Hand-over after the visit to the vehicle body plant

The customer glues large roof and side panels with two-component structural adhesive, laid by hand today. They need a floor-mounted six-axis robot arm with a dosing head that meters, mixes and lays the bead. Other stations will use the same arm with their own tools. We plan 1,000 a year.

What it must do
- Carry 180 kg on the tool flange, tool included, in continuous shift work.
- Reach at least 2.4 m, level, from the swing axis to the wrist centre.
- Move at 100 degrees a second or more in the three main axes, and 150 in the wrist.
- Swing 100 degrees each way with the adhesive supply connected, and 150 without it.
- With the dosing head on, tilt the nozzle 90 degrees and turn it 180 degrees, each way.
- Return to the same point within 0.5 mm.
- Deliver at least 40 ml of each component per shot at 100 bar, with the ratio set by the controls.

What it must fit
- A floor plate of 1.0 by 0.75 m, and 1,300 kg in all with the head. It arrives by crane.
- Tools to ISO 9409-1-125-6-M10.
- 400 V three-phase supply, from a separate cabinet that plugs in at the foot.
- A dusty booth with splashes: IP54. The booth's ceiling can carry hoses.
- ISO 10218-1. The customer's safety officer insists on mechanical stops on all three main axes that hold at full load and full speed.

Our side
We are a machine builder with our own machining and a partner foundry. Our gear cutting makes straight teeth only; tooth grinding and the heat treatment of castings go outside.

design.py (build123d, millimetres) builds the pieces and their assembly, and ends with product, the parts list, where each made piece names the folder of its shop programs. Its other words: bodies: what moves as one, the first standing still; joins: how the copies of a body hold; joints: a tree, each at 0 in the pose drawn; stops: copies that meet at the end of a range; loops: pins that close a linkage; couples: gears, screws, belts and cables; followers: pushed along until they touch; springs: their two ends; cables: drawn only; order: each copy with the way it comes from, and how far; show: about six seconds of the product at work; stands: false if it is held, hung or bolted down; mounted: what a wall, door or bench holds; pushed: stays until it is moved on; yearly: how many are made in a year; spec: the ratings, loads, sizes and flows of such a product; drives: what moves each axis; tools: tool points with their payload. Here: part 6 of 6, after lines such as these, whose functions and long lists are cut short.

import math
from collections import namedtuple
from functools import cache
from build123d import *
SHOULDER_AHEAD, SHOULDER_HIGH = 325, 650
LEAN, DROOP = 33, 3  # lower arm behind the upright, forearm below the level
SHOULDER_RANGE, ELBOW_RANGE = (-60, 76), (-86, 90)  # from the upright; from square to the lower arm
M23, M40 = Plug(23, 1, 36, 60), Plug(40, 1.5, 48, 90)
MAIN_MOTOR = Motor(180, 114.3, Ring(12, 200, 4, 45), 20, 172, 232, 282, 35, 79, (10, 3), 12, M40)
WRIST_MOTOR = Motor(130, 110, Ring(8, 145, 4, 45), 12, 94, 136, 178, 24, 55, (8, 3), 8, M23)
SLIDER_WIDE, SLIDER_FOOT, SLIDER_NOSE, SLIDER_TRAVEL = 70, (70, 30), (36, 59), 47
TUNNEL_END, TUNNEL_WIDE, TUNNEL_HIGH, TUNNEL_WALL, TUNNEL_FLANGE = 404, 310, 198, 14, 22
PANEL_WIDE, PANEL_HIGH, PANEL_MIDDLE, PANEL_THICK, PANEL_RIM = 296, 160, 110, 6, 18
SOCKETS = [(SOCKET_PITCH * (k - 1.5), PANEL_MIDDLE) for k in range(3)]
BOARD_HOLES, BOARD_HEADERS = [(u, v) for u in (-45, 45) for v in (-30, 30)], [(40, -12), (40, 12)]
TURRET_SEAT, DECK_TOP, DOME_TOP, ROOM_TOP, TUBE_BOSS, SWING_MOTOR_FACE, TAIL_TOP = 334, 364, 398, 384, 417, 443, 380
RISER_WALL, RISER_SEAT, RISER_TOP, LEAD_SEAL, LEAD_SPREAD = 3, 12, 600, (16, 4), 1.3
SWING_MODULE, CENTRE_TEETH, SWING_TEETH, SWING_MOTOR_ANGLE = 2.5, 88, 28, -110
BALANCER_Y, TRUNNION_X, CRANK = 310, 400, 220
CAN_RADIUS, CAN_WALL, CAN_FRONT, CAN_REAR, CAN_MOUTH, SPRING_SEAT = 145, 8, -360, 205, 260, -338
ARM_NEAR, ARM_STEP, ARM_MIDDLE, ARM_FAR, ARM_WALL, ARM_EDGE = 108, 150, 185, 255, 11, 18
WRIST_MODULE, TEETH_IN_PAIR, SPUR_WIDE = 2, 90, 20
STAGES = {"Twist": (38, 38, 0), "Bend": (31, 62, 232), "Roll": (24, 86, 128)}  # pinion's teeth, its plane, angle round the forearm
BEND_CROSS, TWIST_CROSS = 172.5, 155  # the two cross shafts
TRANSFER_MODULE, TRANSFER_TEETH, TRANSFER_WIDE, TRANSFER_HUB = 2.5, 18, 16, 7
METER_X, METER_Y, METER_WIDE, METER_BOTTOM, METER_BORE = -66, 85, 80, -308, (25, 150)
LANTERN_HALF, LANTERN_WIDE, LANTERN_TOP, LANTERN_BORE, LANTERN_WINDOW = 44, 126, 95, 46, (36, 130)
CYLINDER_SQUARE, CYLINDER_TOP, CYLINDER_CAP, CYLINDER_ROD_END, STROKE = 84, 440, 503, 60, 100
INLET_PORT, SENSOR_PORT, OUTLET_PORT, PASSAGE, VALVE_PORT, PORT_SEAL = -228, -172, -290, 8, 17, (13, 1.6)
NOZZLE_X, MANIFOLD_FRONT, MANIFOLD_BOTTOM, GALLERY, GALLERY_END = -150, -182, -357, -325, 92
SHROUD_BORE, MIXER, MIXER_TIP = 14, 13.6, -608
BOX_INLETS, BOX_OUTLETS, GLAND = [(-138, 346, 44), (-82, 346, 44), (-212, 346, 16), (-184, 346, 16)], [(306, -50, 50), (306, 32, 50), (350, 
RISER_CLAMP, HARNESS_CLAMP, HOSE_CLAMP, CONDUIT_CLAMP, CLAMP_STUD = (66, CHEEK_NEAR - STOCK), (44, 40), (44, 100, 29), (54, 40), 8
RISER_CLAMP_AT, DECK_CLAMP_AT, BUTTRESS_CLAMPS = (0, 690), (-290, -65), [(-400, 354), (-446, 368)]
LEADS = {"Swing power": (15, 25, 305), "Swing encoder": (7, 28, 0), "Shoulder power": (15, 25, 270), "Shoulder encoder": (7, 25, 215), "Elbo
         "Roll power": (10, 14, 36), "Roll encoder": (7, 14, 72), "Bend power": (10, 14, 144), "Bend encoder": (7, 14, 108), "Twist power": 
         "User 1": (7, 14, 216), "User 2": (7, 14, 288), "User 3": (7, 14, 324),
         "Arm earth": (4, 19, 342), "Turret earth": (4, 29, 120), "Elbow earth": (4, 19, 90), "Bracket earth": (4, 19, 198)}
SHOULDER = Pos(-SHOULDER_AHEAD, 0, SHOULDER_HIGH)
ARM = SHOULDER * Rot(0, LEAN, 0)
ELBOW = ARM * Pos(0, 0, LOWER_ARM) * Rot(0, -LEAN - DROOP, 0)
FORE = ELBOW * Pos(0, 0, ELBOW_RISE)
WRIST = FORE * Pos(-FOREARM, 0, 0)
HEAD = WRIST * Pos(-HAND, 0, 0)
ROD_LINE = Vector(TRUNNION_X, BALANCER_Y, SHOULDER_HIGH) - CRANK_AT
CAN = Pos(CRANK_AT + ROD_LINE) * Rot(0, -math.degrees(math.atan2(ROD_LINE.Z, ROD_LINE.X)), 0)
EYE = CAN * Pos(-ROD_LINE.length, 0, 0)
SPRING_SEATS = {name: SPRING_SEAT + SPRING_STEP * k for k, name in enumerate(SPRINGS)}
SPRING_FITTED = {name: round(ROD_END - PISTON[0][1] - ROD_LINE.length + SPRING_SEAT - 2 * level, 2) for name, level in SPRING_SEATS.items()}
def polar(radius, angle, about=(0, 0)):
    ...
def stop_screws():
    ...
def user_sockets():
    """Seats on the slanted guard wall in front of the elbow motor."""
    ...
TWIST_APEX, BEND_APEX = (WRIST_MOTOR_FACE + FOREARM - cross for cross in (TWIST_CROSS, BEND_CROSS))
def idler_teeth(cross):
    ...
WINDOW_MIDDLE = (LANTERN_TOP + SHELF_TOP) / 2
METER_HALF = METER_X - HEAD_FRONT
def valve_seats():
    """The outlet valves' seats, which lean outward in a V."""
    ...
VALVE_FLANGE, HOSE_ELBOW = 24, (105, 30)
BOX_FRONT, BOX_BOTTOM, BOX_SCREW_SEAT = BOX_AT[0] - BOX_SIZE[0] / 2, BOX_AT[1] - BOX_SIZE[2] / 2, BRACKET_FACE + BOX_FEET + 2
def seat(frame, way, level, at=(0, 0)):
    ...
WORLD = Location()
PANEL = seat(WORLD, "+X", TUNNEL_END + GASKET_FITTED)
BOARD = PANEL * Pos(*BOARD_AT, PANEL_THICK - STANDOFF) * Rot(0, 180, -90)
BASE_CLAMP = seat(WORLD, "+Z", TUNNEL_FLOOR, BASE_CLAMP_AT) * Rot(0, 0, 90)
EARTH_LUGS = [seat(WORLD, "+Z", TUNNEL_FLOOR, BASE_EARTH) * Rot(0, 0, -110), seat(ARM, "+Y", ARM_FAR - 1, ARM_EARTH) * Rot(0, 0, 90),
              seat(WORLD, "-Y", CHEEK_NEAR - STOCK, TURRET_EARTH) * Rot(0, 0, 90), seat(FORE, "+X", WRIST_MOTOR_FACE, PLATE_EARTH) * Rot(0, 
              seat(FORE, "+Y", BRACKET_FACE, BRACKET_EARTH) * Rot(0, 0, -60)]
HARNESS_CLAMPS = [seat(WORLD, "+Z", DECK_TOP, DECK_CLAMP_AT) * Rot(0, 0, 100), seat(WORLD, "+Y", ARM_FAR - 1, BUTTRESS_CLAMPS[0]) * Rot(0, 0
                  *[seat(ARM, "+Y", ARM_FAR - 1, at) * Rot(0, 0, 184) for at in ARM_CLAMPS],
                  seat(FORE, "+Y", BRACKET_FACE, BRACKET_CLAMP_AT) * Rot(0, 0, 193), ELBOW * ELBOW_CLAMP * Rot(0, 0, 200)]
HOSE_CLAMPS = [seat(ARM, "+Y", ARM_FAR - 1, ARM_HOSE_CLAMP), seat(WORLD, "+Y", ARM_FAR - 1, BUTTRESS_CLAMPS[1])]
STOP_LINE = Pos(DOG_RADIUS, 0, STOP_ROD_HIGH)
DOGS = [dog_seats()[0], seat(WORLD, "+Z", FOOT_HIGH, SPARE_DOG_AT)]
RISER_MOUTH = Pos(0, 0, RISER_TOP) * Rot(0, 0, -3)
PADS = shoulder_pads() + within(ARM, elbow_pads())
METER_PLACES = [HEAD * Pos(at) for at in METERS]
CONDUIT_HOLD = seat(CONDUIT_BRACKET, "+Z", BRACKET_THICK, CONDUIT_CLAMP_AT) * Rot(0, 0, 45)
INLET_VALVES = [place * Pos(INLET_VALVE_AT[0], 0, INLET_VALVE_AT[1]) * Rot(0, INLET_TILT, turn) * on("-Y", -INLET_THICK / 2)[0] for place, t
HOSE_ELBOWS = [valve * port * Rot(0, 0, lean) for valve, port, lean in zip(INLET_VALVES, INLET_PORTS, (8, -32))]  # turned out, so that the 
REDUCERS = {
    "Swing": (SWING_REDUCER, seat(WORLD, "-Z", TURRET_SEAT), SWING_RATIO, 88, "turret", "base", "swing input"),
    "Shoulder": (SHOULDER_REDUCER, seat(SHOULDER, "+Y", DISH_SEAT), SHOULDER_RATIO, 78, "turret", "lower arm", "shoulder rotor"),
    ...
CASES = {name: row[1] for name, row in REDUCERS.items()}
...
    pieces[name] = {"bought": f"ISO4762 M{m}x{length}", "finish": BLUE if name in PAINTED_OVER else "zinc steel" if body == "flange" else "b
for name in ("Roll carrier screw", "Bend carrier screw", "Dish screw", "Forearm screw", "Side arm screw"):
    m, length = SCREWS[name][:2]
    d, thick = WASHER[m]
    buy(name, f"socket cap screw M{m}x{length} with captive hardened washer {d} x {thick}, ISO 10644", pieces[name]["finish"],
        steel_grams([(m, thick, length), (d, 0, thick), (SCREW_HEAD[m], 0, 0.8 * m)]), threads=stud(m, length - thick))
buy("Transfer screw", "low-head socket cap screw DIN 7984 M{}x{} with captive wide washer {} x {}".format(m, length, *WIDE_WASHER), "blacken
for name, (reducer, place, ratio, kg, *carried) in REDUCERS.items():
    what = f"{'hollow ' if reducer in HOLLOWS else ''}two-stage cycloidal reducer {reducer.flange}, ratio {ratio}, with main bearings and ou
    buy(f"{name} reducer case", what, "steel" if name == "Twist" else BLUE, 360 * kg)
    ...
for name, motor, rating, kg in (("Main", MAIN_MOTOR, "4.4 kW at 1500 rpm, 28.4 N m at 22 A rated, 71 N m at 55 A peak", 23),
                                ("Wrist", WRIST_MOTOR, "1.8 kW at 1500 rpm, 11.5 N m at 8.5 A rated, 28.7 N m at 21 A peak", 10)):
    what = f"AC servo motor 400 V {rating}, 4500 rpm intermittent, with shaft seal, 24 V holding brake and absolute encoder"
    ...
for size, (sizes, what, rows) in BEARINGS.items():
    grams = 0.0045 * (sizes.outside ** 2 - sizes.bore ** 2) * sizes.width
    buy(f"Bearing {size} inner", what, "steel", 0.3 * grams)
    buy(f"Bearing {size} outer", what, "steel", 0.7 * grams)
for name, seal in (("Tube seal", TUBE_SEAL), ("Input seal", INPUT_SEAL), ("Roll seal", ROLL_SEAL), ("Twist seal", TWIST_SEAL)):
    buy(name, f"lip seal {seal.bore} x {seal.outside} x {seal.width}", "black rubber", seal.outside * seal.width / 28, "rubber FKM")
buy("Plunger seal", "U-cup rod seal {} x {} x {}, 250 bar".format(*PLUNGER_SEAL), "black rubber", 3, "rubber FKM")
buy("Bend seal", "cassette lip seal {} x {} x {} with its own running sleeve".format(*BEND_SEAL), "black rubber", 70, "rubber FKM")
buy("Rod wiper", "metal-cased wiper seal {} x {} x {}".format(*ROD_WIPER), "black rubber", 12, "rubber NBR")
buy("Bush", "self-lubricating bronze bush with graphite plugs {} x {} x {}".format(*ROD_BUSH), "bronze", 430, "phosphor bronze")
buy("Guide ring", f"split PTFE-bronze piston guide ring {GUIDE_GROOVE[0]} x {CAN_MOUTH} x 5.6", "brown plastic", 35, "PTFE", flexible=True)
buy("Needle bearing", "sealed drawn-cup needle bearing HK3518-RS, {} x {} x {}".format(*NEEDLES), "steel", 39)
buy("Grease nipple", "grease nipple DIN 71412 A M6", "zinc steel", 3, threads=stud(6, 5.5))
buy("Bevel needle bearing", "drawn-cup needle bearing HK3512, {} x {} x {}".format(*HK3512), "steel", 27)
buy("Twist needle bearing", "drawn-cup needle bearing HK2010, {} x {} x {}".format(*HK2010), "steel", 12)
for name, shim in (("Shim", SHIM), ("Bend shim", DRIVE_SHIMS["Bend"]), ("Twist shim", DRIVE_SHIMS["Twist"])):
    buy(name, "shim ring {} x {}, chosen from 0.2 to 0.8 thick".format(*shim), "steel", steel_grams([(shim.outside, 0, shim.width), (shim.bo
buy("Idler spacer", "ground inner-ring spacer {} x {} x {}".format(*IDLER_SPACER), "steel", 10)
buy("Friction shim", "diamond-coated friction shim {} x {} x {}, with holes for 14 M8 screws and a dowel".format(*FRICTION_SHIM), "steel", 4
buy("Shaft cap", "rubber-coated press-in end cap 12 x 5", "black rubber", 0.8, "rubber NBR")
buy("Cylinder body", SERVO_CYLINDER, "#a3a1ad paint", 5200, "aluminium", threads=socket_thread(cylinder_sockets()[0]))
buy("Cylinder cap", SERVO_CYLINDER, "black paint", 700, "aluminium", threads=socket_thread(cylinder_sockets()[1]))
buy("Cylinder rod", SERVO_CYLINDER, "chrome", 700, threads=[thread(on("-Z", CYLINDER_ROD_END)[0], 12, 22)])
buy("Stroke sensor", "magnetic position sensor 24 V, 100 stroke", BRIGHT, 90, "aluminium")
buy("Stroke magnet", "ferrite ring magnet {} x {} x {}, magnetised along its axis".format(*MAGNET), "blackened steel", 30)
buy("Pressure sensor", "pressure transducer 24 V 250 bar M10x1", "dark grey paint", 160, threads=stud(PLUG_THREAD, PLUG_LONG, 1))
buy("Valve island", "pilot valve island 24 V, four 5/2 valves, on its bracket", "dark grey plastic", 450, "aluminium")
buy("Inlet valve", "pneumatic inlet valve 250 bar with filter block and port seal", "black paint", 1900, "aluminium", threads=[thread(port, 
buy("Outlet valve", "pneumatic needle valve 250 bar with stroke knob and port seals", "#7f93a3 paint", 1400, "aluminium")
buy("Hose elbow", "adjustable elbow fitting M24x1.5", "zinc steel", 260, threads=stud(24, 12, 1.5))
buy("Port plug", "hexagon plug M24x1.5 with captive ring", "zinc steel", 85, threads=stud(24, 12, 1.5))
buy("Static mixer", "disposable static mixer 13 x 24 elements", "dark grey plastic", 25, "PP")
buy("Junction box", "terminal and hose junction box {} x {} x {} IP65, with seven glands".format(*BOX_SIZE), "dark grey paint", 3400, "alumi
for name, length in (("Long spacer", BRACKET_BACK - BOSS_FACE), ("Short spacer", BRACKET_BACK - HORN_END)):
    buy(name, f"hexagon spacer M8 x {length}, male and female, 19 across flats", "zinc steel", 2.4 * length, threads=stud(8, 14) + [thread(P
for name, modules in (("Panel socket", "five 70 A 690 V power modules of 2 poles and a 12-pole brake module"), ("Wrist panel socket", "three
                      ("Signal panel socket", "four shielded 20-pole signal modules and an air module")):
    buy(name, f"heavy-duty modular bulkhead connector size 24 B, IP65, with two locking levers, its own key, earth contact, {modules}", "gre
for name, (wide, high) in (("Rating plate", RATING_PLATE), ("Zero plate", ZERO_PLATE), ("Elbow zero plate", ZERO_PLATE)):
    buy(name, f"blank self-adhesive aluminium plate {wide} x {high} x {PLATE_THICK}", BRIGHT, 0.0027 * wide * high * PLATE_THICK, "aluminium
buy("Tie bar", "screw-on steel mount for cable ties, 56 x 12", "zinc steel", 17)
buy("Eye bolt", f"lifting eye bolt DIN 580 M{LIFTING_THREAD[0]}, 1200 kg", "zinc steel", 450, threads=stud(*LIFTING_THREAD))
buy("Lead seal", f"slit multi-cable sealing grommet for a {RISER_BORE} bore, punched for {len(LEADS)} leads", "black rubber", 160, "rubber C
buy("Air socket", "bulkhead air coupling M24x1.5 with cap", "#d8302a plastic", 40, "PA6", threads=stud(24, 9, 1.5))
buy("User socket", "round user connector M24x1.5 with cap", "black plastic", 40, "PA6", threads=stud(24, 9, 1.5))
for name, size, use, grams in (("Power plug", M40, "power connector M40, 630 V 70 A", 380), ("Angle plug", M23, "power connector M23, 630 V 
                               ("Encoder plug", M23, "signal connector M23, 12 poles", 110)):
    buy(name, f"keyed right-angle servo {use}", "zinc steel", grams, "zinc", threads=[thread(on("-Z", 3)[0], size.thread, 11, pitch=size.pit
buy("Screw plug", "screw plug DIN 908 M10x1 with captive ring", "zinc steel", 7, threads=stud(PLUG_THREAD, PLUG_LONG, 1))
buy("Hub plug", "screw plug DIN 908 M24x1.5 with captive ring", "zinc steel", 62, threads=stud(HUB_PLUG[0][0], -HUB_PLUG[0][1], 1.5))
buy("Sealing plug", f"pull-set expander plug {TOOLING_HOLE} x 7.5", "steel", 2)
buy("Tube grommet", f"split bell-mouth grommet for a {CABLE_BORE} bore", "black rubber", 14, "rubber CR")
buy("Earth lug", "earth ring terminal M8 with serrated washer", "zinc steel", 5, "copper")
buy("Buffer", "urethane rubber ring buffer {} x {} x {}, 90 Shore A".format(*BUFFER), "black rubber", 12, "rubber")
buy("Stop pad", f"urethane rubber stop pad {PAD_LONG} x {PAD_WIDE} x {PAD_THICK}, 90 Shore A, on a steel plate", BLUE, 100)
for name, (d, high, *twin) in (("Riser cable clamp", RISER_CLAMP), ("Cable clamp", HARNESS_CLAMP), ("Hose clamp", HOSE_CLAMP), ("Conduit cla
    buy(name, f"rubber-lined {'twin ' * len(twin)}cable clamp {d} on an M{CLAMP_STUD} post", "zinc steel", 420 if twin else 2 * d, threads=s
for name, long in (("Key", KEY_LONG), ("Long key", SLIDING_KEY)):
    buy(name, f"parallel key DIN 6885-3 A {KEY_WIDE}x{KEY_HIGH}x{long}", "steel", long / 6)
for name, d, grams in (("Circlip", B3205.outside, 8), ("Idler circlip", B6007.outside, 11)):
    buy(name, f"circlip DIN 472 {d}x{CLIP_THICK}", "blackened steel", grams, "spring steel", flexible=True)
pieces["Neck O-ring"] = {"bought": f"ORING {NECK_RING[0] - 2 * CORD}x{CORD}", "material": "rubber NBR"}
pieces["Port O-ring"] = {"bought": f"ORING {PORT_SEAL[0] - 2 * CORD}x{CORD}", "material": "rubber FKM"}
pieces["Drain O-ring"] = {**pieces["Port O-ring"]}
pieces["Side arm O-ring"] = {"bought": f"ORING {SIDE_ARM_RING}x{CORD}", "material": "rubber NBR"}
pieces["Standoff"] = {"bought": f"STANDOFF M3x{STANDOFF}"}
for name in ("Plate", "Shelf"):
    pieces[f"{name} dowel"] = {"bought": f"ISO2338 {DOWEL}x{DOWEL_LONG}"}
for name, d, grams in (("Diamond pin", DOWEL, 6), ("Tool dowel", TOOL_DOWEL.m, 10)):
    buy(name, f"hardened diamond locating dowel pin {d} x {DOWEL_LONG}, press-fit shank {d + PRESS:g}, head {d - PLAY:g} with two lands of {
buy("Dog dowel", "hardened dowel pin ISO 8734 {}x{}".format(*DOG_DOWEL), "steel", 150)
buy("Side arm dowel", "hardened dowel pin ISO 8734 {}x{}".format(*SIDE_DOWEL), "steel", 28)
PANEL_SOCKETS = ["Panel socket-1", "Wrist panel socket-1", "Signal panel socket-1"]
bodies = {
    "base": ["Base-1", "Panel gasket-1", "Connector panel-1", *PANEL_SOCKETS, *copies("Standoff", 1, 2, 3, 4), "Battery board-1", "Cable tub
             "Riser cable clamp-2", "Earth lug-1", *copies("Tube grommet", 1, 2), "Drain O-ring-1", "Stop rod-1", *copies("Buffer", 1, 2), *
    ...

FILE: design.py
# Most lip seals and grommets, the bush, keys, small dowels, expander plugs and clinch standoffs bring their own oversize and are drawn at the size of their seats
pressed = [("Cable tube-1", "Base-1"), ("Tube seal-1", "Turret-1"), ("Input seal-1", "Shoulder dish-1"), ("Input seal-2", "Elbow housing-1"), ("Roll seal-1", "Elbow housing-1"),
           ("Centre gear-1", "Swing reducer input-1"), ("Idler pin-1", "Wrist body-1"), ("Idler pin-2", "Side arm-1"), ("Tool dowel-1", "Tool flange-1"),
           ("Plate dowel-1", "Elbow housing-1"), ("Shelf dowel-1", "Shelf-1"), *[(f"Plunger seal-{k}", f"Meter block-{k}") for k in (1, 2)],
           *[(f"Sealing plug-{k}", "Elbow housing-1") for k in (1, 2, 3, 4)],
           *[(f"Diamond pin-{k}", host) for k, host in enumerate(("Elbow housing-1", "Wrist body-1", "Shelf-1"), 1)],
           ("Roll seal-2", "Forearm-1"), ("Bend seal-1", "Tilt housing-1"), ("Thrust pin-1", "Motor plate-1"), ("Lead seal-1", "Riser tube-1"),
           *[(f"Dog dowel-{k}", f"Stop dog-{k}") for k in (1, 2)], ("Side arm dowel-1", "Side arm-1"),
           *[(f"{name}-{k}", host) for name, host in (("Tube grommet", "Cable tube-1"), ("Buffer", "Stop rod-1"), ("Needle bearing", "Balancer can-1")) for k in (1, 2)],
           ("Roll seal-3", "Roll wheel-1"), ("Roll seal-4", "Neck ring-1"), ("Twist seal-1", "Bend wheel-1"), ("Twist seal-2", "Bend drive bevel-1"),
           *[(f"Shaft cap-{k}", "Twist shaft-1") for k in (1, 2)], ("Twist needle bearing-1", "Wrist body-1"),
           *[(f"Bevel needle bearing-{k}", host) for k, host in enumerate(("Wrist body-1", "Side arm-1", "Side arm-1", "Tilt housing-1"), 1)],
           ("Bush-1", "Balancer can-1"), ("Rod wiper-1", "Balancer can-1"), *[(f"Standoff-{k}", "Connector panel-1") for k in (1, 2, 3, 4)]]
# An adhesive sealant holds the riser tube and keeps the water out.
glued = [("Riser tube-1", "Turret-1"), ("Rating plate-1", "Lower arm-1"), ("Zero plate-1", "Shoulder dish-1"), ("Zero plate-2", "Lower arm-1"), ("Elbow zero plate-1", "Elbow housing-1")]
for name, (m, length, body, places) in SCREWS.items():
    bodies[body] += copies(name)
for name, row in REDUCERS.items():
    for copy, body in zip(reducer_parts(name), row[4:]):
        bodies[body].append(copy)
    bodies[row[4]].append(f"{name} O-ring-1")
    bodies[row[5]] += carrier_seals(name)
    bodies["turret" if name in ("Swing", "Shoulder") else "upper arm"] += motor_parts(name, ("stator", "brake", "encoder", "O-ring")) + motor_plugs(name)
    bodies[f"{name.lower()} rotor"] += motor_parts(name, ["rotor"])
for k, (place, shaft, hub, body) in enumerate(KEYS, 1):
    bodies[body].append(f"Key-{k}")
    pressed += [(f"Key-{k}", shaft), (shaft, hub)]
for k, (place, shaft, hub, body) in enumerate(SLIDING_KEYS, 1):
    bodies[body].append(f"Long key-{k}")
    pressed.append((f"Long key-{k}", shaft))
for size, (sizes, what, rows) in BEARINGS.items():
    for k, (place, shaft, inner_body, housing, outer_body) in enumerate(rows, 1):
        inner, outer = bearing(size, k)
        bodies[inner_body] += [inner, f"Shim-{k}"] if size == "3205" else [inner]
        bodies[outer_body] += [outer, f"Circlip-{k}"] if size == "3205" else [outer]
        pressed += [(outer, housing)] if shaft == "Thrust pin-1" else [(inner, shaft), (outer, housing)]
for k, body in enumerate([body for body, places in PLUGS.items() for place in places], 1):
    bodies[body].append(f"Screw plug-{k}")


# ---- Joints, gearing and drives
def hinge(name, parent, child, frame, way="+Z", **more):
    return {"name": name, "type": "hinge", "on": parent, "moves": child, "at": spot(frame), "axis": toward(frame, way), **more}


def spinner(body, parent, frame, z):
    return hinge(body, parent, body, frame * Pos(0, 0, z))


def geared(follower, driver, ratio, *between, **more):
    return {"follows": follower, "drive": driver, "ratio": ratio, "between": list(between), **more}


def reduced(follower, name, sign):
    case, carrier, pinion = reducer_parts(name)
    return geared(follower, name.lower(), sign * REDUCERS[name][2], pinion, case if name == "Bend" else carrier, unit=True)


STAGE_RATIO = {"Swing": CENTRE_TEETH / SWING_TEETH, **{name: (TEETH_IN_PAIR - teeth) / teeth for name, (teeth, plane, angle) in STAGES.items()}}
TORQUES = {MAIN_MOTOR: (28.4, 71), WRIST_MOTOR: (11.5, 28.7)}


def drive(name, efficiency, speed, **more):
    rated, peak = (round(torque * REDUCERS[name][2] * STAGE_RATIO.get(name, 1) * efficiency, -1) for torque in TORQUES[MOTOR_SIZE[name]])
    return {"joint": name.lower(), "by": motor_parts(name, ("stator", "rotor")), "rated": rated, "peak": peak, "speed": speed, "brake": True, **more}


def rod_span(lean):
    return math.dist(polar(CRANK, lean), (TRUNNION_X + SHOULDER_AHEAD, 0))


PLUNGERS = ("resin plunger", "hardener plunger")
joints = [
    hinge("swing", "base", "turret", Pos(0, 0, TURRET_SEAT), range=[-180, 180]),
    hinge("shoulder", "turret", "lower arm", SHOULDER * Pos(0, ARM_STEP, 0), "-Y", range=[limit + LEAN for limit in SHOULDER_RANGE]),
    hinge("elbow", "lower arm", "upper arm", ELBOW * Pos(0, ARM_STEP, 0), "+Y", range=[limit + LEAN + DROOP for limit in ELBOW_RANGE]),
    # These are the bare wrist's ranges; with the head and its hoses on, roll and twist are set to 210 each way and bend to 100
    hinge("roll", "upper arm", "wrist", CASES["Roll"], range=[-360, 360]),
    hinge("bend", "wrist", "hand", WRIST, "+Y", range=[-130, 130]),
    hinge("twist", "hand", "flange", CASES["Twist"], range=[-360, 360]),
    hinge("balancer tilt", "turret", "can", CAN, "+Y"),
    {"name": "swing stop", "type": "slide", "on": "base", "moves": "stop slider", "at": spot(STOP_LINE), "axis": [0, 1, 0], "range": [-SLIDER_TRAVEL, SLIDER_TRAVEL]},
    {"name": "balancer stroke", "type": "slide", "on": "can", "moves": "rod", "at": spot(CAN, CAN_FRONT), "axis": toward(CAN, "-X"),
     "range": [round(rod_span(lean) - ROD_LINE.length, 2) for lean in (0, SHOULDER_RANGE[1])]},
    *[{"name": body, "type": "slide", "on": "flange", "moves": body, "at": spot(place, z=LANTERN_TOP), "axis": toward(place, "-Z"), "range": [0, STROKE]}
      for body, place in zip(PLUNGERS, METER_PLACES)],
    spinner("swing input", "turret", CENTRE, 0),
    *[spinner(f"{name.lower()} rotor", "turret" if name in ("Swing", "Shoulder") else "upper arm", place, 0) for name, place in MOTORS.items()],
    spinner("roll shaft", "upper arm", LINE["Roll"], 150),
    spinner("bend shaft", "wrist", LINE["Bend"], BEND_APEX - 54),
    spinner("twist shaft", "wrist", LINE["Twist"], TWIST_APEX - 54),
    spinner("bend cross", "wrist", SHAFT_SEATS[0], -10),
    spinner("bend idler", "wrist", IDLERS[0], 10),
    spinner("bend input", "wrist", SHAFT_SEATS[1], -10),
    spinner("twist cross", "wrist", SHAFT_SEATS[2], -10),
    spinner("twist idler", "wrist", IDLERS[1], 10),
    spinner("twist relay", "wrist", SHAFT_SEATS[3], -10),
    spinner("twist input", "hand", SHAFT_SEATS[4], -10),
]
# Each wrist train is geared for its own axis alone. Roll also turns the bend and twist wheels, and bend the last mitre pair; the motors make up for it
couples = [
    reduced("swing input", "Swing", -1),
    geared("swing rotor", "swing input", -STAGE_RATIO["Swing"], "Swing pinion-1", "Centre gear-1"),
    reduced("shoulder rotor", "Shoulder", -1),
    reduced("elbow rotor", "Elbow", -1),
    reduced("roll shaft", "Roll", 1),
    reduced("bend input", "Bend", -1),
    geared("bend idler", "bend input", -TRANSFER_TEETH / idler_teeth(BEND_CROSS), "Bend idler-1", "Transfer gear-2"),
    geared("bend cross", "bend idler", -idler_teeth(BEND_CROSS) / TRANSFER_TEETH, "Transfer gear-1", "Bend idler-1"),
    geared("bend shaft", "bend cross", 1, "Bend drive bevel-1", "Bend bevel-1"),
    reduced("twist input", "Twist", 1),
    geared("twist relay", "twist input", -1, "Bevel shaft-2", "Bevel shaft-3"),
    geared("twist idler", "twist relay", -TRANSFER_TEETH / idler_teeth(TWIST_CROSS), "Twist idler-1", "Transfer gear-4"),
    geared("twist cross", "twist idler", -idler_teeth(TWIST_CROSS) / TRANSFER_TEETH, "Transfer gear-3", "Twist idler-1"),
    geared("twist shaft", "twist cross", 1, "Twist drive bevel-1", "Bevel shaft-1"),
    *[geared(f"{name.lower()} rotor", f"{name.lower()} shaft", -STAGE_RATIO[name], f"{name} pinion-1", f"{name} wheel-1") for name in STAGES],
]


# ---- Order of assembly
def fit(frame, way, travel, *sets):
    """One step for each copy, list of copies or set of screws, all from the same side."""
    return [{"put": what if isinstance(what, list) else copies(what) if what in SCREWS else [what], "from": toward(frame, way), "travel": travel} for what in sets]


def group(name, first, *steps):
    return [{"group": name, "steps": [{"put": first if isinstance(first, list) else [first]}, *sum(steps, [])]}]


def keyed(*numbers):
    return [step for k in numbers for step in fit(KEYS[k - 1][0], "+X", 6, f"Key-{k}")]


def long_key(k):
    return route(f"Long key-{k}", SLIDING_KEYS[k - 1][0], ("+X", 3), ("+Z" if k == 1 else "-Z", 40))


def pads_on(screws, *numbers):
    return [step for n, k in enumerate(numbers) for step in fit(PADS[k - 1], "+Z", 40, f"Stop pad-{k}", copies(screws)[2 * n:2 * n + 2])]


def route(what, frame, *moves):
    """A step in several straight moves, from the place outward."""
    return [{"put": [what], "path": [[round(v * length, 3) for v in toward(frame, way)] for way, length in moves]}]


def motor_on(name, screws=None):
    """A motor goes on with its pinion and O-ring; then its screws, if given."""
    place, k = MOTORS[name], list(MOTORS).index(name)
    washer = "Large end washer-1" if name == "Swing" else f"Small end washer-{k - 2}"
    pinion = fit(place, "+Z", 120, f"{name} pinion-1", washer, f"{name} pinion screw") if name in STAGE_RATIO else []
    return (group(f"{name} motor", motor_parts(name), fit(place, "+Z", 100, motor_parts(name, ["O-ring"])), pinion)
            + fit(place, "-Z", 320, f"@{name} motor", *([screws] if screws else [])))


def reducer_on(name):
    return fit(CASES[name], "+Z", 220, f"{name} O-ring-1", reducer_parts(name), f"{name} case screw", *carrier_seals(name))


def both(name):
    return copies(name, 1, 2)


def plugs_in(first, places):
    return [step for k, place in enumerate(places, first) for step in fit(place, "+Z", 14, f"Screw plug-{k}")]


order = [
    {"put": ["Base-1"]},
    *group("swing stop", "Stop rod-1", fit(WORLD, "+Y", 240, "Stop slider-1", "Buffer-2", "Crush cup-2"), fit(WORLD, "-Y", 120, "Buffer-1", "Crush cup-1")),
    *[step for k, place in enumerate(DOGS, 1) for step in group(f"dog {k}", f"Stop dog-{k}", fit(place, "-Z", 30, f"Dog dowel-{k}"))],
    *fit(WORLD, "+Z", 80, copies("Eye bolt", 1, 2, 3, 4), "Cable tube-1", "Drain O-ring-1", "@dog 2", "Spare dog screw"),
    *group("swing reducer", reducer_parts("Swing"), fit(WORLD, "+Z", 60, "Centre gear-1", "Swing O-ring-1")),
    *group("turret", "Turret-1", fit(WORLD, "-Z", 120, "@swing reducer", "Swing case screw", *carrier_seals("Swing"), "@dog 1", "Dog screw"),
           pads_on("Shoulder pad screw", 1, 2)),
    *fit(WORLD, "+Z", 260, "@turret", "Tube seal-1", "Tube grommet-2"),
    *fit(WORLD, "-Z", 100, "Swing carrier screw", "Tube grommet-1"),  # from below, with the base on an open stand
    *fit(WORLD, "-Y", 20, "Earth lug-3", "Turret earth screw"),
    *route("Shoulder dish-1", WORLD, ("-Y", 40), ("+Z", 600)),
    *fit(WORLD, "-Y", 90, "Dish screw", "Blanking screw", "Input seal-1"),
    *fit(WORLD, "+Z", 360, "Riser tube-1", "Lead seal-1"),
    *route("Riser cable clamp-1", WORLD, ("-Y", 12), ("+Z", 60)),
    *reducer_on("Shoulder"),
    *motor_on("Shoulder", "Shoulder motor screw"),
    *motor_on("Swing", "Swing motor screw"),
    *fit(WORLD, "+Y", 260, "Lower arm-1", "Shoulder carrier screw", "Shoulder draw screw", "Hub plug-1", "Crank pin-1", "Crank screw"),
    *pads_on("Elbow pad screw", 3, 4),
    *group("rod", "Balancer rod-1", fit(CAN, "+X", 50, "Piston-1", "Guide ring-1")),
    # A press holds the piston in until the lid is on
    *group("balancer", "Balancer can-1", fit(CAN, "-X", 100, "Bush-1", "Rod wiper-1"), fit(CAN, "+Y", 40, "Needle bearing-1"), fit(CAN, "-Y", 40, "Needle bearing-2"),
           fit(CAN, "+X", 720, "Outer spring-1", "Inner spring-1", "@rod", "Can lid-1", "Lid screw"), fit(CAN, "-X", 50, "Rod eye-1"), fit(CAN, "+Y", 50, bearing("22209")),
           fit(WORLD, "-Z", 300, "Cradle-1"), fit(CAN, "+Y", 80, "Trunnion pin-1", copies("Trunnion screw")[:6]), fit(CAN, "-Y", 80, "Trunnion pin-2", copies("Trunnion screw")[6:]),
           fit(WORLD, "-Z", 10, both("Grease nipple"))),
    # The balancer goes on and off with the arm upright and a jack screw in its lid, not in the working pose
    *fit(WORLD, "+Y", 300, "@balancer", "Crank washer-1", "Crank end screw"),
    *fit(WORLD, "-Z", 80, "Cradle screw"),
    *fit(WORLD, "+X", 200, "@swing stop"),
    *[step for k, place in enumerate(stop_screws(), 1) for step in fit(place, "+Z", 80, f"Stop rod screw-{k}")],
    motor_on("Elbow")[0],
    *group("elbow", "Elbow housing-1", fit(ELBOW, "-Y", 300, "Input seal-2"), reducer_on("Elbow"),
           fit(ELBOW * user_sockets()[0], "+Z", 30, ["Air socket-1", *both("User socket")]), motor_on("Elbow", "Elbow motor screw")[1:]),
    *fit(ELBOW, "-Y", 200, "@elbow"),
    *fit(ELBOW, "+Y", 180, "Elbow carrier screw", "Elbow draw screw", "Hub plug-2"),
    *group("roll wheel", "Roll wheel-1", fit(FORE, "-X", 30, bearing("6012"))),
    *group("bend wheel", "Bend wheel-1", fit(FORE, "-X", 30, bearing("6909")), fit(FORE, "+X", 30, "Twist seal-1", bearing("6806"))),
    # Two half-shells between each wheel's face and its outer ring lead the press's force past the balls; the tube's end, then the drum's front face, stands on the anvil.
    *group("roll tube", "Roll tube-1", keyed(1), fit(FORE, "+X", 80, "@roll wheel", "Roll seal-3", "@bend wheel")),  # sealant fills the roll wheel's keyway
    *fit(FORE, "+X", 900, "@roll tube"),
    # Both seals go on after the tube, in sight, over a tapered fitting sleeve that covers its end and keyseat.
    *fit(FORE, "-X", 760, copies("Sealing plug", 1, 2, 3, 4), "Roll seal-1", "Forearm-1"),
    *fit(FORE, "-X", 130, "Forearm screw", "Roll seal-2"),
    *long_key(1),
    *reducer_on("Roll"),
    *group("neck ring", "Neck ring-1", fit(FORE, "+X", 30, "Neck O-ring-1"), fit(FORE, "-X", 30, bearing("6909", 2))),
    *group("twist shaft", "Twist shaft-1", keyed(3), fit(FORE, "-X", 110, "Shaft cap-2", "Twist drive bevel-1"), fit(FORE, "+X", 1000, "Shaft cap-1", "Twist shim-1", bearing("6807"))),
    # A sleeve through the neck ring's empty seal seat presses the inner ring onto the bevel, which stands on the anvil; half-shells press the twist shaft's outer ring in.
    *group("bend tube", "Bend tube-1", keyed(2), fit(FORE, "-X", 60, "Bend drive bevel-1", "Twist seal-2"),
           fit(FORE, "+X", 950, "Bend shim-1", "@neck ring", "Roll seal-4"), long_key(2), fit(FORE, "-X", 1050, "@twist shaft")),
    *fit(FORE, "-X", 1050, "@bend tube"),  # with tape over the twist shaft's keyseat as that passes the seals
    *long_key(3),
    *group("twist wheel", "Twist wheel-1", fit(FORE, "+X", 30, bearing("6004"))),
    *group("motor plate", "Motor plate-1", fit(FORE, "-X", 30, "Thrust pin-1")),
    *fit(FORE, "+X", 80, "@twist wheel", "Plate dowel-1", "Diamond pin-1", "@motor plate", "Plate screw"),  # the plate is bedded in flange sealant
    *fit(FORE, "+X", 20, "Earth lug-4", "Elbow earth screw"),
    *motor_on("Roll"), *motor_on("Bend"), *motor_on("Twist", "Wrist motor screw"),
    *group("bend cross shaft", "Cross shaft-1", keyed(4), fit(WRIST, "+Y", 60, "Shim-1", bearing("3205", 1)), keyed(5)),
    # A piloted anvil, put in through the side arm's seat, holds the bevel while its shaft is pressed in.
    *group("wrist body", "Wrist body-1", fit(WRIST, "+X", 130, "Twist needle bearing-1", "Diamond pin-2", "Friction shim-1"), route("Bevel needle bearing-1", WRIST, ("-Y", 54), ("+X", 140)),
           route("Bend bevel-1", WRIST, ("-Y", 12.5), ("+X", 6), ("-Y", 25), ("+X", 140)), fit(WRIST, "+Y", 140, "@bend cross shaft", "Circlip-1")),
    *fit(WRIST, "-X", 120, "@wrist body"),
    *fit(WRIST, "-X", 32, "Roll carrier screw"),
    *group("nose shaft", "Bevel shaft-3", fit(WRIST, "-X", 60, "Shim-5"), keyed(10)),
    *group("hand", "Tilt housing-1", route("Bevel needle bearing-4", WRIST, ("+X", 50), ("+Y", 130)), fit(WRIST, "-X", 120, bearing("3205", 5), "Circlip-5"),
           route("@nose shaft", WRIST, ("+X", 79), ("+Y", 130)), reducer_on("Twist"), reducer_on("Bend"), fit(WRIST, "-Y", 30, bearing("6816"), "Bend seal-1")),
    *fit(WRIST, "-Y", 220, "@hand"),
    *group("bend input shaft", "Cross shaft-2", keyed(6), fit(WRIST, "+Y", 60, "Shim-2", bearing("3205", 2)), keyed(7)),
    *[step for k, (name, place) in enumerate(zip(("Bend", "Twist"), IDLERS), 1) for step in group(
        f"{name.lower()} idler", f"{name} idler-1", fit(place, "+Z", 30, bearing("6007", k), f"Idler circlip-{k}", f"Idler pin-{k}"), fit(place, "-Z", 20, f"Idler spacer-{k}"))],

    *fit(WRIST, "+Y", 140, "Bend carrier screw", "@bend input shaft", "Circlip-2", both("Transfer gear"), both("Transfer screw"), "@bend idler", "Idler screw-1",
         "Far gasket-1", "Far cover-1", "Far cover screw"),
    # The side arm's gears go on at the bench, where the shafts stand on an anvil.
    *group("side arm", "Side arm-1", fit(WRIST, "+Y", 40, "Side arm dowel-1"), fit(WRIST, "-Y", 60, bearing("3205", 3), bearing("3205", 4), copies("Circlip", 3, 4)),
           fit(WRIST, "+Y", 130, copies("Bevel needle bearing", 2, 3), copies("Shim", 3, 4), both("Bevel shaft")), keyed(8, 9),
           fit(WRIST, "-Y", 60, copies("Transfer gear", 3, 4), copies("Transfer screw", 3, 4), "@twist idler", "Idler screw-2")),
    *fit(WRIST, "-Y", 120, "Side arm O-ring-1", "@side arm", "Side arm screw", "Near gasket-1", "Near cover-1", "Near cover screw"),
    *fit(HEAD, "-X", 50, "Tool flange-1", "Twist carrier screw", "Tool dowel-1"),
    *plugs_in(1, ARM_PLUGS),
    *route("Riser cable clamp-2", WORLD, ("+Z", 35), ("+X", 200)),
    *route("Earth lug-1", WORLD, ("+Z", 40), ("+X", 80)),
    *route("Base earth screw-1", WORLD, ("+Z", 40), ("+X", 80)),
    *fit(ARM, "+Y", 20, both("Arm cover"), "Arm cover screw", "Earth lug-2", "Arm earth screw"),
    *fit(ARM, "-Y", 5, "Rating plate-1", both("Zero plate")),
    *fit(ELBOW, "-Z", 5, "Elbow zero plate-1"),
    *fit(FORE, "+Y", 140, both("Long spacer"), both("Short spacer"), "Box bracket-1", "Bracket screw", "Earth lug-5", "Bracket earth screw", "Junction box-1", "Box screw"),
    *[step for k, place in enumerate(HARNESS_CLAMPS, 1) for step in fit(place, "+Z", 14, f"Cable clamp-{k}")],
    *fit(ARM, "+Y", 20, both("Hose clamp")),
    *[step for name in MOTORS for place, plug in zip(MOTOR_PLUGS[name], motor_plugs(name)) for step in fit(place, "+Z", 14, plug)],
    *group("panel", "Connector panel-1", fit(WORLD, "+X", 40, copies("Standoff", 1, 2, 3, 4), PANEL_SOCKETS, "Socket screw"), fit(WORLD, "-X", 40, "Battery board-1", "Board screw")),
    *fit(WORLD, "+X", 60, "Panel gasket-1", "@panel", "Panel screw"),
    *fit(HEAD, "-X", 50, "Head plate-1", "Tool screw"),
    *[step for k in (1, 2) for step in group(f"cylinder {k}", [f"Cylinder {part}-{k}" for part in ("body", "cap", "rod")], fit(HEAD, "-Z", 40, f"Stroke magnet-{k}", f"Plunger-{k}"))],
    *[step for k in (1, 2) for step in group(f"meter {k}", f"Meter block-{k}", fit(HEAD, "-X", 10, f"Port O-ring-{2 * k - 1}"), fit(HEAD, "+X", 10, f"Port O-ring-{2 * k}"))],
    *group("dosing head", "Manifold-1", fit(HEAD, "+X", 30, "@meter 1", "@meter 2"), fit(HEAD, "-X", 90, "Manifold screw"),
           fit(HEAD, "+Z", 60, both("Plunger seal"), both("Plunger guide"), "Shelf-1", "Shelf dowel-1", "Diamond pin-3", "Meter screw", both("Lantern")), fit(HEAD, "-Z", 60, "Lantern screw"),
           fit(HEAD, "+Z", 260, "@cylinder 1", "@cylinder 2", "Cylinder screw"), fit(HEAD, "+X", 130, both("Inlet block"), "Inlet block screw", both("Pressure sensor")),
           fit(HEAD, "-X", 60, both("Stroke sensor"), "Sensor screw", both("Tie bar"), "Tie bar screw", "Valve island-1", "Island screw", copies("Angle plug", 4, 5), copies("Encoder plug", 7, 8)),
           fit(HEAD, "-Y", 30, "Conduit bracket-1", "Conduit screw", "Conduit clamp-1"), plugs_in(1 + len(ARM_PLUGS), PLUGS["flange"])),
    *route("@dosing head", HEAD, ("-Z", 12), ("-X", 200)),  # the plate stays on the flange; the head comes off at its dowel and diamond pin
    *fit(HEAD, "-Z", 45, "Shelf screw"),
    *[step for k, place in enumerate(INLET_VALVES) for step in fit(place, "+Z", 120, f"Inlet valve-{k + 1}", copies("Inlet valve screw")[4 * k:4 * k + 4])],
    *fit(HOSE_ELBOWS[0], "+Z", 20, both("Hose elbow")),
    *fit(HOSE_ELBOWS[0], "-Z", 20, both("Port plug")),
    *[step for k, place in enumerate(valve_seats()) for step in fit(HEAD * place, "+Z", 220, f"Outlet valve-{k + 1}", copies("Outlet valve screw")[4 * k:4 * k + 4])],
    *group("mixer", "Mixer shroud-1", fit(HEAD, "+Z", 300, "Static mixer-1")),
    *fit(HEAD, "-Z", 40, "@mixer"),
]


# ---- Cables and hoses
def run(body, frame, *points):
    return [(body, (frame * Pos(p)).position) for p in points]


def headings(way):
    """At each point, the direction of the arc through it and its two neighbours."""
    steps = [(b[1] - a[1]) / (b[1] - a[1]).length ** 2 for a, b in zip(way, way[1:])]
    return [(before + after).normalized() for before, after in zip(steps[:1] + steps, steps + steps[-1:])]


def strand(way, radius, angle):
    """One lead's way within a bundle."""
    (u, v), side, points = polar(radius, angle), Vector(0, 0, 1), []
    for (body, at), heading in zip(way, headings(way)):
        side = (side - heading * side.dot(heading)).normalized()
        points.append((body, at + side * u + heading.cross(side) * v))
    return points


def cable(d, finish, *ways):
    way = sum(ways, [])
    return {"d": d, "finish": finish, "through": [[body, [round(v, 2) for v in at], [round(v, 4) for v in heading]] for (body, at), heading in zip(way, headings(way))]}


def into(body, plug, size=M23):
    return run(body, plug, (size.reach + 28, 0, size.high), (size.reach, 0, size.high))


def to_lug(body, lug):
    return run(body, lug, (36, 0, 7), (22, 0, 3.5))


def from_socket(k, row, along):
    return run("base", PANEL * Pos(SOCKETS[k]), (row, along, PANEL_THICK - 16), (row, along, -24))


def clamped(body, k):
    return run(body, HARNESS_CLAMPS[k], *[(0, y, HARNESS_CLAMP[1]) for y in (-20, 0, 20)])


def lead(name, finish, contact, way, *ends):
    """One lead of the harness: from its contact in the panel, with the bundle and through its own hole in the riser's seal, to its ends."""
    d, radius, angle = LEADS[name]
    laid = strand(way, radius, angle)
    sealed = run("turret", RISER_MOUTH, *[(*polar(LEAD_SPREAD * radius, angle), z) for z in (-LEAD_SEAL[0], 0, 2 * LEAD_SEAL[1])])
    return cable(d, finish, from_socket(*contact), laid[:len(IN_BASE)], sealed, laid[len(IN_BASE):], *ends)


# The harness twists over 740 between the base's clamp and the riser's seal, 245 degrees a metre; its leads are made for 360
# It then goes round the turret's nose and up the arm's far side, and bends across both hubs between clamps at a radius of 100 or more
# It is laid in whole from outside: only the panel's contact modules, unclipped from their frames, pass down the cable tube.
IN_BASE = (run("base", BASE_CLAMP, (0, -18, RISER_CLAMP[1]), (0, 0, RISER_CLAMP[1]), (0, 22, RISER_CLAMP[1]))
           + run("base", WORLD, (165, -22, 84), (100, -4, 74), (29, 0, 99), (0, 0, 170), (0, 0, 200), (0, 0, 240), (0, 0, TUBE_BOSS)))
RISER = IN_BASE + run("turret", WORLD, *[(0, 0, RISER_CLAMP_AT[1] + z) for z in (-40, 0, 20)])
TO_ARM = (RISER + run("turret", WORLD, (-18, -3, 757), (-62, -11, 776), (-106, -19, 757), (-123, -24, 705), (-125, -32, 600), (-143, -50, 505), (-195, -56, 432))
          + clamped("turret", 0) + run("turret", WORLD, (-375, -92, 392), (-430, -88, 340), (-445, -30, 303), (-442, 90, 298), (-438, 215, 293), (-428, 274, 308))
          + clamped("turret", 1) + run("turret", SHOULDER, (-40, 294, -199)) + run("lower arm", ARM, (-20, 294, -7), (-30, 294, 100), (-16, 294, 198))
          + clamped("lower arm", 2) + clamped("lower arm", 3))
TO_SHOULDER = TO_ARM[:len(RISER) + 5]
TO_BRACKET = (TO_ARM + clamped("lower arm", 4) + run("lower arm", ARM, (38, 296, 870), (30, 299, 1000), (15, 302, 1120)) + clamped("upper arm", 5)
              + run("upper arm", ELBOW, (52, 290, 212)))
TO_ELBOW = TO_BRACKET + run("upper arm", ELBOW, (64, 245, 228), (68, 195, 206), (70, 145, 187), (81, 100, 174)) + clamped("upper arm", 6)
TO_WRIST = TO_ELBOW + run("upper arm", ELBOW, (146, -15, 140))
POWER, SIGNAL, EARTH, AIR, HOSE = "black rubber", "#2c2e30 plastic", "green plastic", "#d8d4c4 plastic", "#262626 plastic"
cables = [
    lead("Swing power", POWER, (0, 0, 28), RISER, run("turret", WORLD, (34, -16, 751), (80, 0, 762), (128, 16, 712), (124, 10, 630)), into("turret", MOTOR_PLUGS["Swing"][0], M40)),
    lead("Swing encoder", SIGNAL, (2, -8, 34), RISER, run("turret", WORLD, (42, -8, 764), (62, -38, 763)), into("turret", MOTOR_PLUGS["Swing"][1])),
    lead("Shoulder power", POWER, (0, 0, -28), TO_SHOULDER, run("turret", WORLD, (-110, -25, 502), (-143, -70, 465), (-177, -101, 484)), into("turret", MOTOR_PLUGS["Shoulder"][0], M40)),
    lead("Shoulder encoder", SIGNAL, (2, -8, -34), TO_SHOULDER, run("turret", WORLD, (-150, -75, 540), (-175, -150, 500), (-222, -215, 515)), into("turret", MOTOR_PLUGS["Shoulder"][1])),
    lead("Elbow power", POWER, (0, 0, 0), TO_WRIST, run("upper arm", ELBOW, (165, -37, 77), (146, -24, -46), (145, -9, -138), (138, -48, -171), (134, -90, -160)), into("upper arm", MOTOR_PLUGS["Elbow"][0], M40)),
    lead("Elbow encoder", SIGNAL, (2, -8, 17), TO_WRIST, run("upper arm", ELBOW, (150, -42, 70), (146, -40, -60), (128, -70, -178), (88, -190, -158)), into("upper arm", MOTOR_PLUGS["Elbow"][1])),
    *[lead(f"{name} {('power', 'encoder')[k]}", finish, (k + 1, row, along), TO_WRIST, run("upper arm", FORE, *way), into("upper arm", MOTOR_PLUGS[name][k]))
      for name, k, finish, row, along, way in (
          ("Roll", 0, POWER, 0, 28, [(160, -85, -165), (140, -150, -135), (92, -172, -70)]), ("Roll", 1, SIGNAL, -8, 0, [(178, -70, -140), (172, -115, -75)]),
          ("Bend", 0, POWER, 0, 0, [(150, -62, -188), (112, -125, -212)]), ("Bend", 1, SIGNAL, -8, -17, [(160, -90, -205)]),
          ("Twist", 0, POWER, 0, -28, [(190, -38, -145), (222, -25, -116), (206, 50, -80), (159, 109, -80), (106, 159, -129)]),
          ("Twist", 1, SIGNAL, 8, -34, [(178, -34, -140), (200, 0, -102), (180, 60, -76), (146, 130, -102)]))],
    *[lead(f"User {k + 1}", SIGNAL, (2, 8, 17 - 17 * k), TO_WRIST, run("upper arm", ELBOW, (128, -75 - 9 * k, 112), (30, -112 - 12 * k, 104), (-50, -122 - 14 * k, 100)),
           run("upper arm", ELBOW * socket, (0, 0, -30), (0, 0, -9))) for k, socket in enumerate(user_sockets())],
    cable(4, "red plastic", run("base", BOARD, (*BOARD_HEADERS[0], 9), (*BOARD_HEADERS[0], 30)), run("base", WORLD, (350, 70, 110)), from_socket(2, 8, 34)[::-1]),
    cable(5, EARTH, from_socket(0, 0, -48), run("base", WORLD, (360, -85, 48), (352, 0, 36)), to_lug("base", EARTH_LUGS[0])),
    lead("Arm earth", EARTH, (0, 8, 46), TO_ARM, run("lower arm", ARM, (0, 280, 610)), to_lug("lower arm", EARTH_LUGS[1])),
    lead("Turret earth", EARTH, (0, 0, 46), RISER, run("turret", WORLD, (-28, 33, 722), (-42, 37, 695), (-34, 42, 570)), to_lug("turret", EARTH_LUGS[2])),
    lead("Elbow earth", EARTH, (1, 0, -46), TO_WRIST, run("upper arm", FORE, (120, -45, -160), (70, -10, -150), (10, 55, -140)), to_lug("upper arm", EARTH_LUGS[3])),
    lead("Bracket earth", EARTH, (1, 0, 46), TO_BRACKET, run("upper arm", FORE, (20, 280, -72)), to_lug("upper arm", EARTH_LUGS[4])),
]


def from_box(k):
    return run("upper arm", FORE, *[(BOX_FRONT - x, *BOX_OUTLETS[k][:2]) for x in (GLAND, 60)])


def tie(hose, k):
    """A white cable tie round a hose, at one point of its way."""
    body, at, heading = hose["through"][k]
    return cable(4, "white plastic", run(body, Location(Plane(Vector(at), z_dir=Vector(heading))), *[polar(hose["d"] / 2 + 2, angle) for angle in range(0, 361, 45)]))


def supply(k, finish, lane, high, *loop):
    """One supply line, from its gland round a loop for the elbow, through the lower arm's clamp and in a bow across the shoulder's hub to the floor."""
    x, y, d = BOX_INLETS[k]
    out, floor = ARM_FAR + high, ARM_FAR + 2 * high - lane
    arm, turret = (run(body, clamp, *[(lane, along, high) for along in (-30, 0, 30)]) for body, clamp in zip(("lower arm", "turret"), HOSE_CLAMPS))
    return cable(d, finish, run("upper arm", FORE, (x, y, BOX_BOTTOM - GLAND), (x, y, BOX_BOTTOM - GLAND - 10)), run("lower arm", ARM, *loop), arm,
                 run("lower arm", ARM, (lane - 108, out, 290), (lane - 100, out, 85)), turret,
                 run("base", WORLD, (lane - 420, out + 45, 160), (-260, floor, d / 2 + 10), (60, floor, d / 2), (TUNNEL_END, floor, d / 2)))


# Two heated hoses and a corrugated conduit lead from the junction box to the head. Resin and hardener come up the lower arm's far side in a hose each,
# with the air and signal line and the power lead tied to the clamps' posts.
# Cords from the booth's ceiling hold the loops up, and the supply lies on the floor with slack for 120 of swing each way; both belong to the booth
CONDUIT_END, ISLAND = (-141, -160, 220), (METER_X - 80, METER_Y + 22, 135)
cables += [
    cable(50, HOSE, from_box(0), run("upper arm", FORE, (-440, 280, -42), (-560, 245, 15), (-637, 250, 116), (-614, 320, 265), (-557, 360, 453), (-527, 310, 580),
                                     (-585, 195, 595), (-721, 120, 493), (-927, 100, 348)), run("wrist", WRIST, (101, 150, 243)),
          run("flange", HEAD, (185, 200, 165), (160, 192, 20)), run("flange", HOSE_ELBOWS[1], (100, 0, HOSE_ELBOW[1]), (62, 0, HOSE_ELBOW[1]))),
    cable(50, HOSE, from_box(1), run("upper arm", FORE, (-420, 262, 48), (-490, 208, 120), (-510, 200, 233), (-480, 195, 386), (-418, 110, 472), (-435, -20, 462),
                                     (-578, -120, 376), (-802, -160, 284)), run("wrist", WRIST, (161, -170, 195)),
          run("flange", HEAD, (225, -175, 126), (150, -172, 23)), run("flange", HOSE_ELBOWS[0], (92, 0, HOSE_ELBOW[1]), (62, 0, HOSE_ELBOW[1]))),
    cable(54, "#111112 plastic", from_box(2), run("upper arm", FORE, (-415, 332, 28), (-485, 295, 130), (-520, 285, 262), (-466, 260, 432), (-376, 175, 517), (-340, 60, 490),
                                                  (-426, -60, 380), (-582, -170, 235), (-744, -230, 120), (-951, -250, 61)), run("wrist", WRIST, (39, -250, 51)),
          run("flange", HEAD, (107, -240, 62), (-15, -208, 96)), run("flange", CONDUIT_HOLD, *[(0, y, CONDUIT_CLAMP[1]) for y in (-20, 20)]), run("flange", HEAD, CONDUIT_END)),
    # Each elbow loop is about 980 long, where gland and clamp are 400 to 870 apart; over the elbow's whole range it bends no tighter than three diameters.
    supply(0, HOSE, -HOSE_CLAMP[2], HOSE_CLAMP[1], (-129, 379, 1118), (-55, 452, 1083), (14, 529, 1047), (67, 578, 966), (70, 567, 859), (23, 512, 777), (-41, 442, 722), (-98, 379, 653)),
    supply(1, HOSE, HOSE_CLAMP[2], HOSE_CLAMP[1], (-92, 351, 1139), (-45, 401, 1057), (-20, 486, 995), (12, 571, 938), (38, 602, 841), (39, 559, 744), (9, 468, 697), (-38, 386, 648)),
    supply(2, "grey plastic", -19, 60, (-194, 362, 1065), (-117, 409, 1004), (-39, 472, 962), (24, 541, 908), (20, 567, 806), (-40, 511, 740), (-94, 418, 722), (-114, 337, 656)),
    supply(3, POWER, -19, 42, (-166, 381, 1096), (-88, 445, 1058), (-9, 509, 1021), (51, 550, 946), (32, 531, 844), (-21, 465, 779), (-68, 382, 729), (-99, 312, 654)),
    *[cable(10, finish, run("flange", HEAD, (CONDUIT_END[0] + dx, CONDUIT_END[1] + dy, CONDUIT_END[2] - 4), *way), run("flange", plug, (M23.reach + 14, 0, M23.high), (M23.reach, 0, M23.high)))
      for plug, (finish, dx, dy, way) in zip(CYLINDER_PLUGS, (
          ("#e8622a plastic", -4, -10, [(-154, -152, 265)]), ("grey plastic", 10, -4, [(-140, -158, 280), (-145, -158, 355)]),
          ("#e8622a plastic", -10, 4, [(-172, -105, 256), (-160, -15, 285)]), ("grey plastic", 4, 10, [(-150, -100, 265), (-146, -10, 345)])))],
    cable(8, "grey plastic", run("flange", HEAD, CONDUIT_END, (-165, -110, 240), (-160, -30, 215), (-150, 30, 145), (ISLAND[0], 80, ISLAND[2]), ISLAND)),
]
far_hose, near_hose, conduit = (line for line in cables if line["d"] >= BOX_OUTLETS[0][2])
cables += [tie(far_hose, 6), tie(near_hose, 4), tie(conduit, 4), tie(conduit, 8), tie(conduit, 13)]
for side, meter, outlet, inlet in zip((-1, 1), METER_PLACES, valve_seats(), INLET_VALVES):
    lane = 8 * side
    port = [[(ISLAND[0] + lane + dx, y, ISLAND[2] + dz) for y in (ISLAND[1], 85)] for dx, dz in ((-20, -18), (14, -18), (14, 0), (-20, 18))]
    cables += [
        cable(6, AIR, run("flange", HEAD, *port[0], (-150, lane + 20, 60), (-140, lane, -100), (-150, side * 70, -150)), run("flange", HEAD * outlet, (0, -side * 55, 150), (0, -side * 29, 150))),
        cable(6, POWER, run("flange", HEAD, *port[1], (-135, lane + 14, 70), (-132, lane, -60), (-124, lane, -105), (-80, lane, -125), (20, side * 30, -130), (-15, side * 150, -165)),
              run("flange", inlet, (side * 66, 0, 55), (side * 38, 0, 55))),
        cable(5, POWER, run("flange", HEAD, *port[2], (-124, lane + 10, 90), (-126, 2 * lane, -60), (-120, 2 * lane, -100), (-80, 2 * lane, -110), (50, side * 50, -112), (88, side * 80, -145)),
              run("flange", seat(meter, "+X", METER_HALF, (0, SENSOR_PORT)), (0, 0, 84), (0, 0, 66))),
        cable(4, "grey plastic", run("flange", HEAD, *port[3], (-140, 30 + side * 30, 150)), run("flange", meter, (-50, 0, 115), (-48, 0, WINDOW_MIDDLE + 81))),
    ]

show = [
    {"move": {"swing": -30, "shoulder": 62, "elbow": 28, "bend": 37}, "seconds": 1.6},
    {"move": {"swing": 30, "twist": 15, **dict.fromkeys(PLUNGERS, STROKE / 2)}, "seconds": 1.7},
    {"move": {"shoulder": 40, "elbow": -2, "roll": 40, "bend": 45, "twist": -30, **dict.fromkeys(PLUNGERS, STROKE)}, "seconds": 1.3},
    {"move": dict.fromkeys(("swing", "shoulder", "elbow", "roll", "bend", "twist", *PLUNGERS), 0), "seconds": 1.6},
]

product = {
    "name": "Six-axis robot arm, 180 kg class, with a two-component dosing head",
    "yearly": 1000,
    "pieces": pieces,
    "bodies": bodies,
    "joins": [[a, b, "press"] for a, b in pressed] + [[a, b, "glue"] for a, b in glued],
    "joints": joints,
    "stops": [{"joint": "swing stop", "at": side * SLIDER_TRAVEL, "between": ["Stop slider-1", f"Buffer-{k}"]} for k, side in ((1, -1), (2, 1))],
    "followers": [{"joint": "swing stop", "between": ["Stop slider-1", "Stop dog-1"], "pushed": True}],
    "loops": [{"between": ["rod", "lower arm"], "at": spot(EYE), "axis": [0, 1, 0]}],
    "couples": couples,
    "springs": [{"copy": f"{name}-1", "from": ["can", spot(CAN, level)], "to": ["rod", spot(CAN, level + SPRING_FITTED[name])]} for name, level in SPRING_SEATS.items()],
    # The twist motor turns with roll as well as with bend
    "drives": [drive("Swing", 0.8, 125), drive("Shoulder", 0.85, 115), drive("Elbow", 0.85, 125), drive("Roll", 0.8, 182),
               drive("Bend", 0.75, 175, **{"with": "roll"}), drive("Twist", 0.72, 265, **{"with": "bend"}),
               *[{"joint": body, "by": [f"Cylinder body-{k}", f"Cylinder rod-{k}"], "rated": 5000, "peak": 10000, "speed": 60, "brake": True} for k, body in enumerate(PLUNGERS, 1)]],
    "tools": [{"on": "Tool flange-1", "at": spot(HEAD), "payload_kg": 180}],
    # The controller stands in its own cabinet, with the six servo amplifiers, the contactors and the stop circuit that drops them.
    # 400 V three-phase, from the amplifiers by Panel socket-1 (70 A contacts): swing, shoulder and elbow motors, 22 A rated and 55 A peak,
    #   each by a 15 mm lead (4 x 6 mm2, 90 C, 28 A in the bundle) and a 70 A Power plug.
    # 400 V three-phase, by Wrist panel socket-1 (40 A contacts): roll, bend and twist motors, 8.5 A rated and 21 A peak,
    #   each by a 10 mm lead (4 x 2.5 mm2, 16 A in the bundle) and a 28 A Angle plug. The amplifiers' breakers protect all six.
    # Earth, by the same two sockets: each power lead's fourth core to its motor; the green leads to the studs of base, turret, lower arm, elbow and box bracket.
    # 24 V, 6 A, from the cabinet's brake relays by the same two sockets: a pair in each power lead releases that motor's brake.
    # 5 V, 1.2 A, from the amplifiers by Signal panel socket-1: each absolute encoder and its serial line, by a 7 mm lead and an Encoder plug, which fits no power socket.
    # 3.6 V, 0.3 mA, from the battery board's fused cells by the red lead to Signal panel socket-1: keeps the encoders' turn counts, by a pair in each 7 mm lead.
    # Air at 5 bar and two 24 V user lines, by Signal panel socket-1: three 7 mm lines to the capped sockets on the elbow.
    # The dosing unit's own cabinet, by the junction box and the conduit: 230 V 5 A to each servo cylinder (orange), their encoders (grey),
    #   and 24 V 1 A with air to the valve island, which pilots the four valves and takes the two pressure and two stroke sensors.
    #   Its earth comes with the supply to the box's own terminal, and goes on in the orange leads. The four valves take only air.
    "cables": cables,
    "order": order,
    "show": show,
    "stands": False,
    "mounted": ["Base-1"],
    # 1000 kg for the arm; the dosing head and its junction box are estimated at 60 kg.
    "spec": {"grams": 1060000, "volts": 400, "ip": 54, "mates": [["Tool flange-1", "PCD 125"]],
             "flows": [{"of": "adhesive", "bar": 100, "in": spot(elbow, 56, 0, HOSE_ELBOW[1]), "out": spot(HEAD, NOZZLE_X, 0, MIXER_TIP + 8), "bore": 2} for elbow in HOSE_ELBOWS]},
}
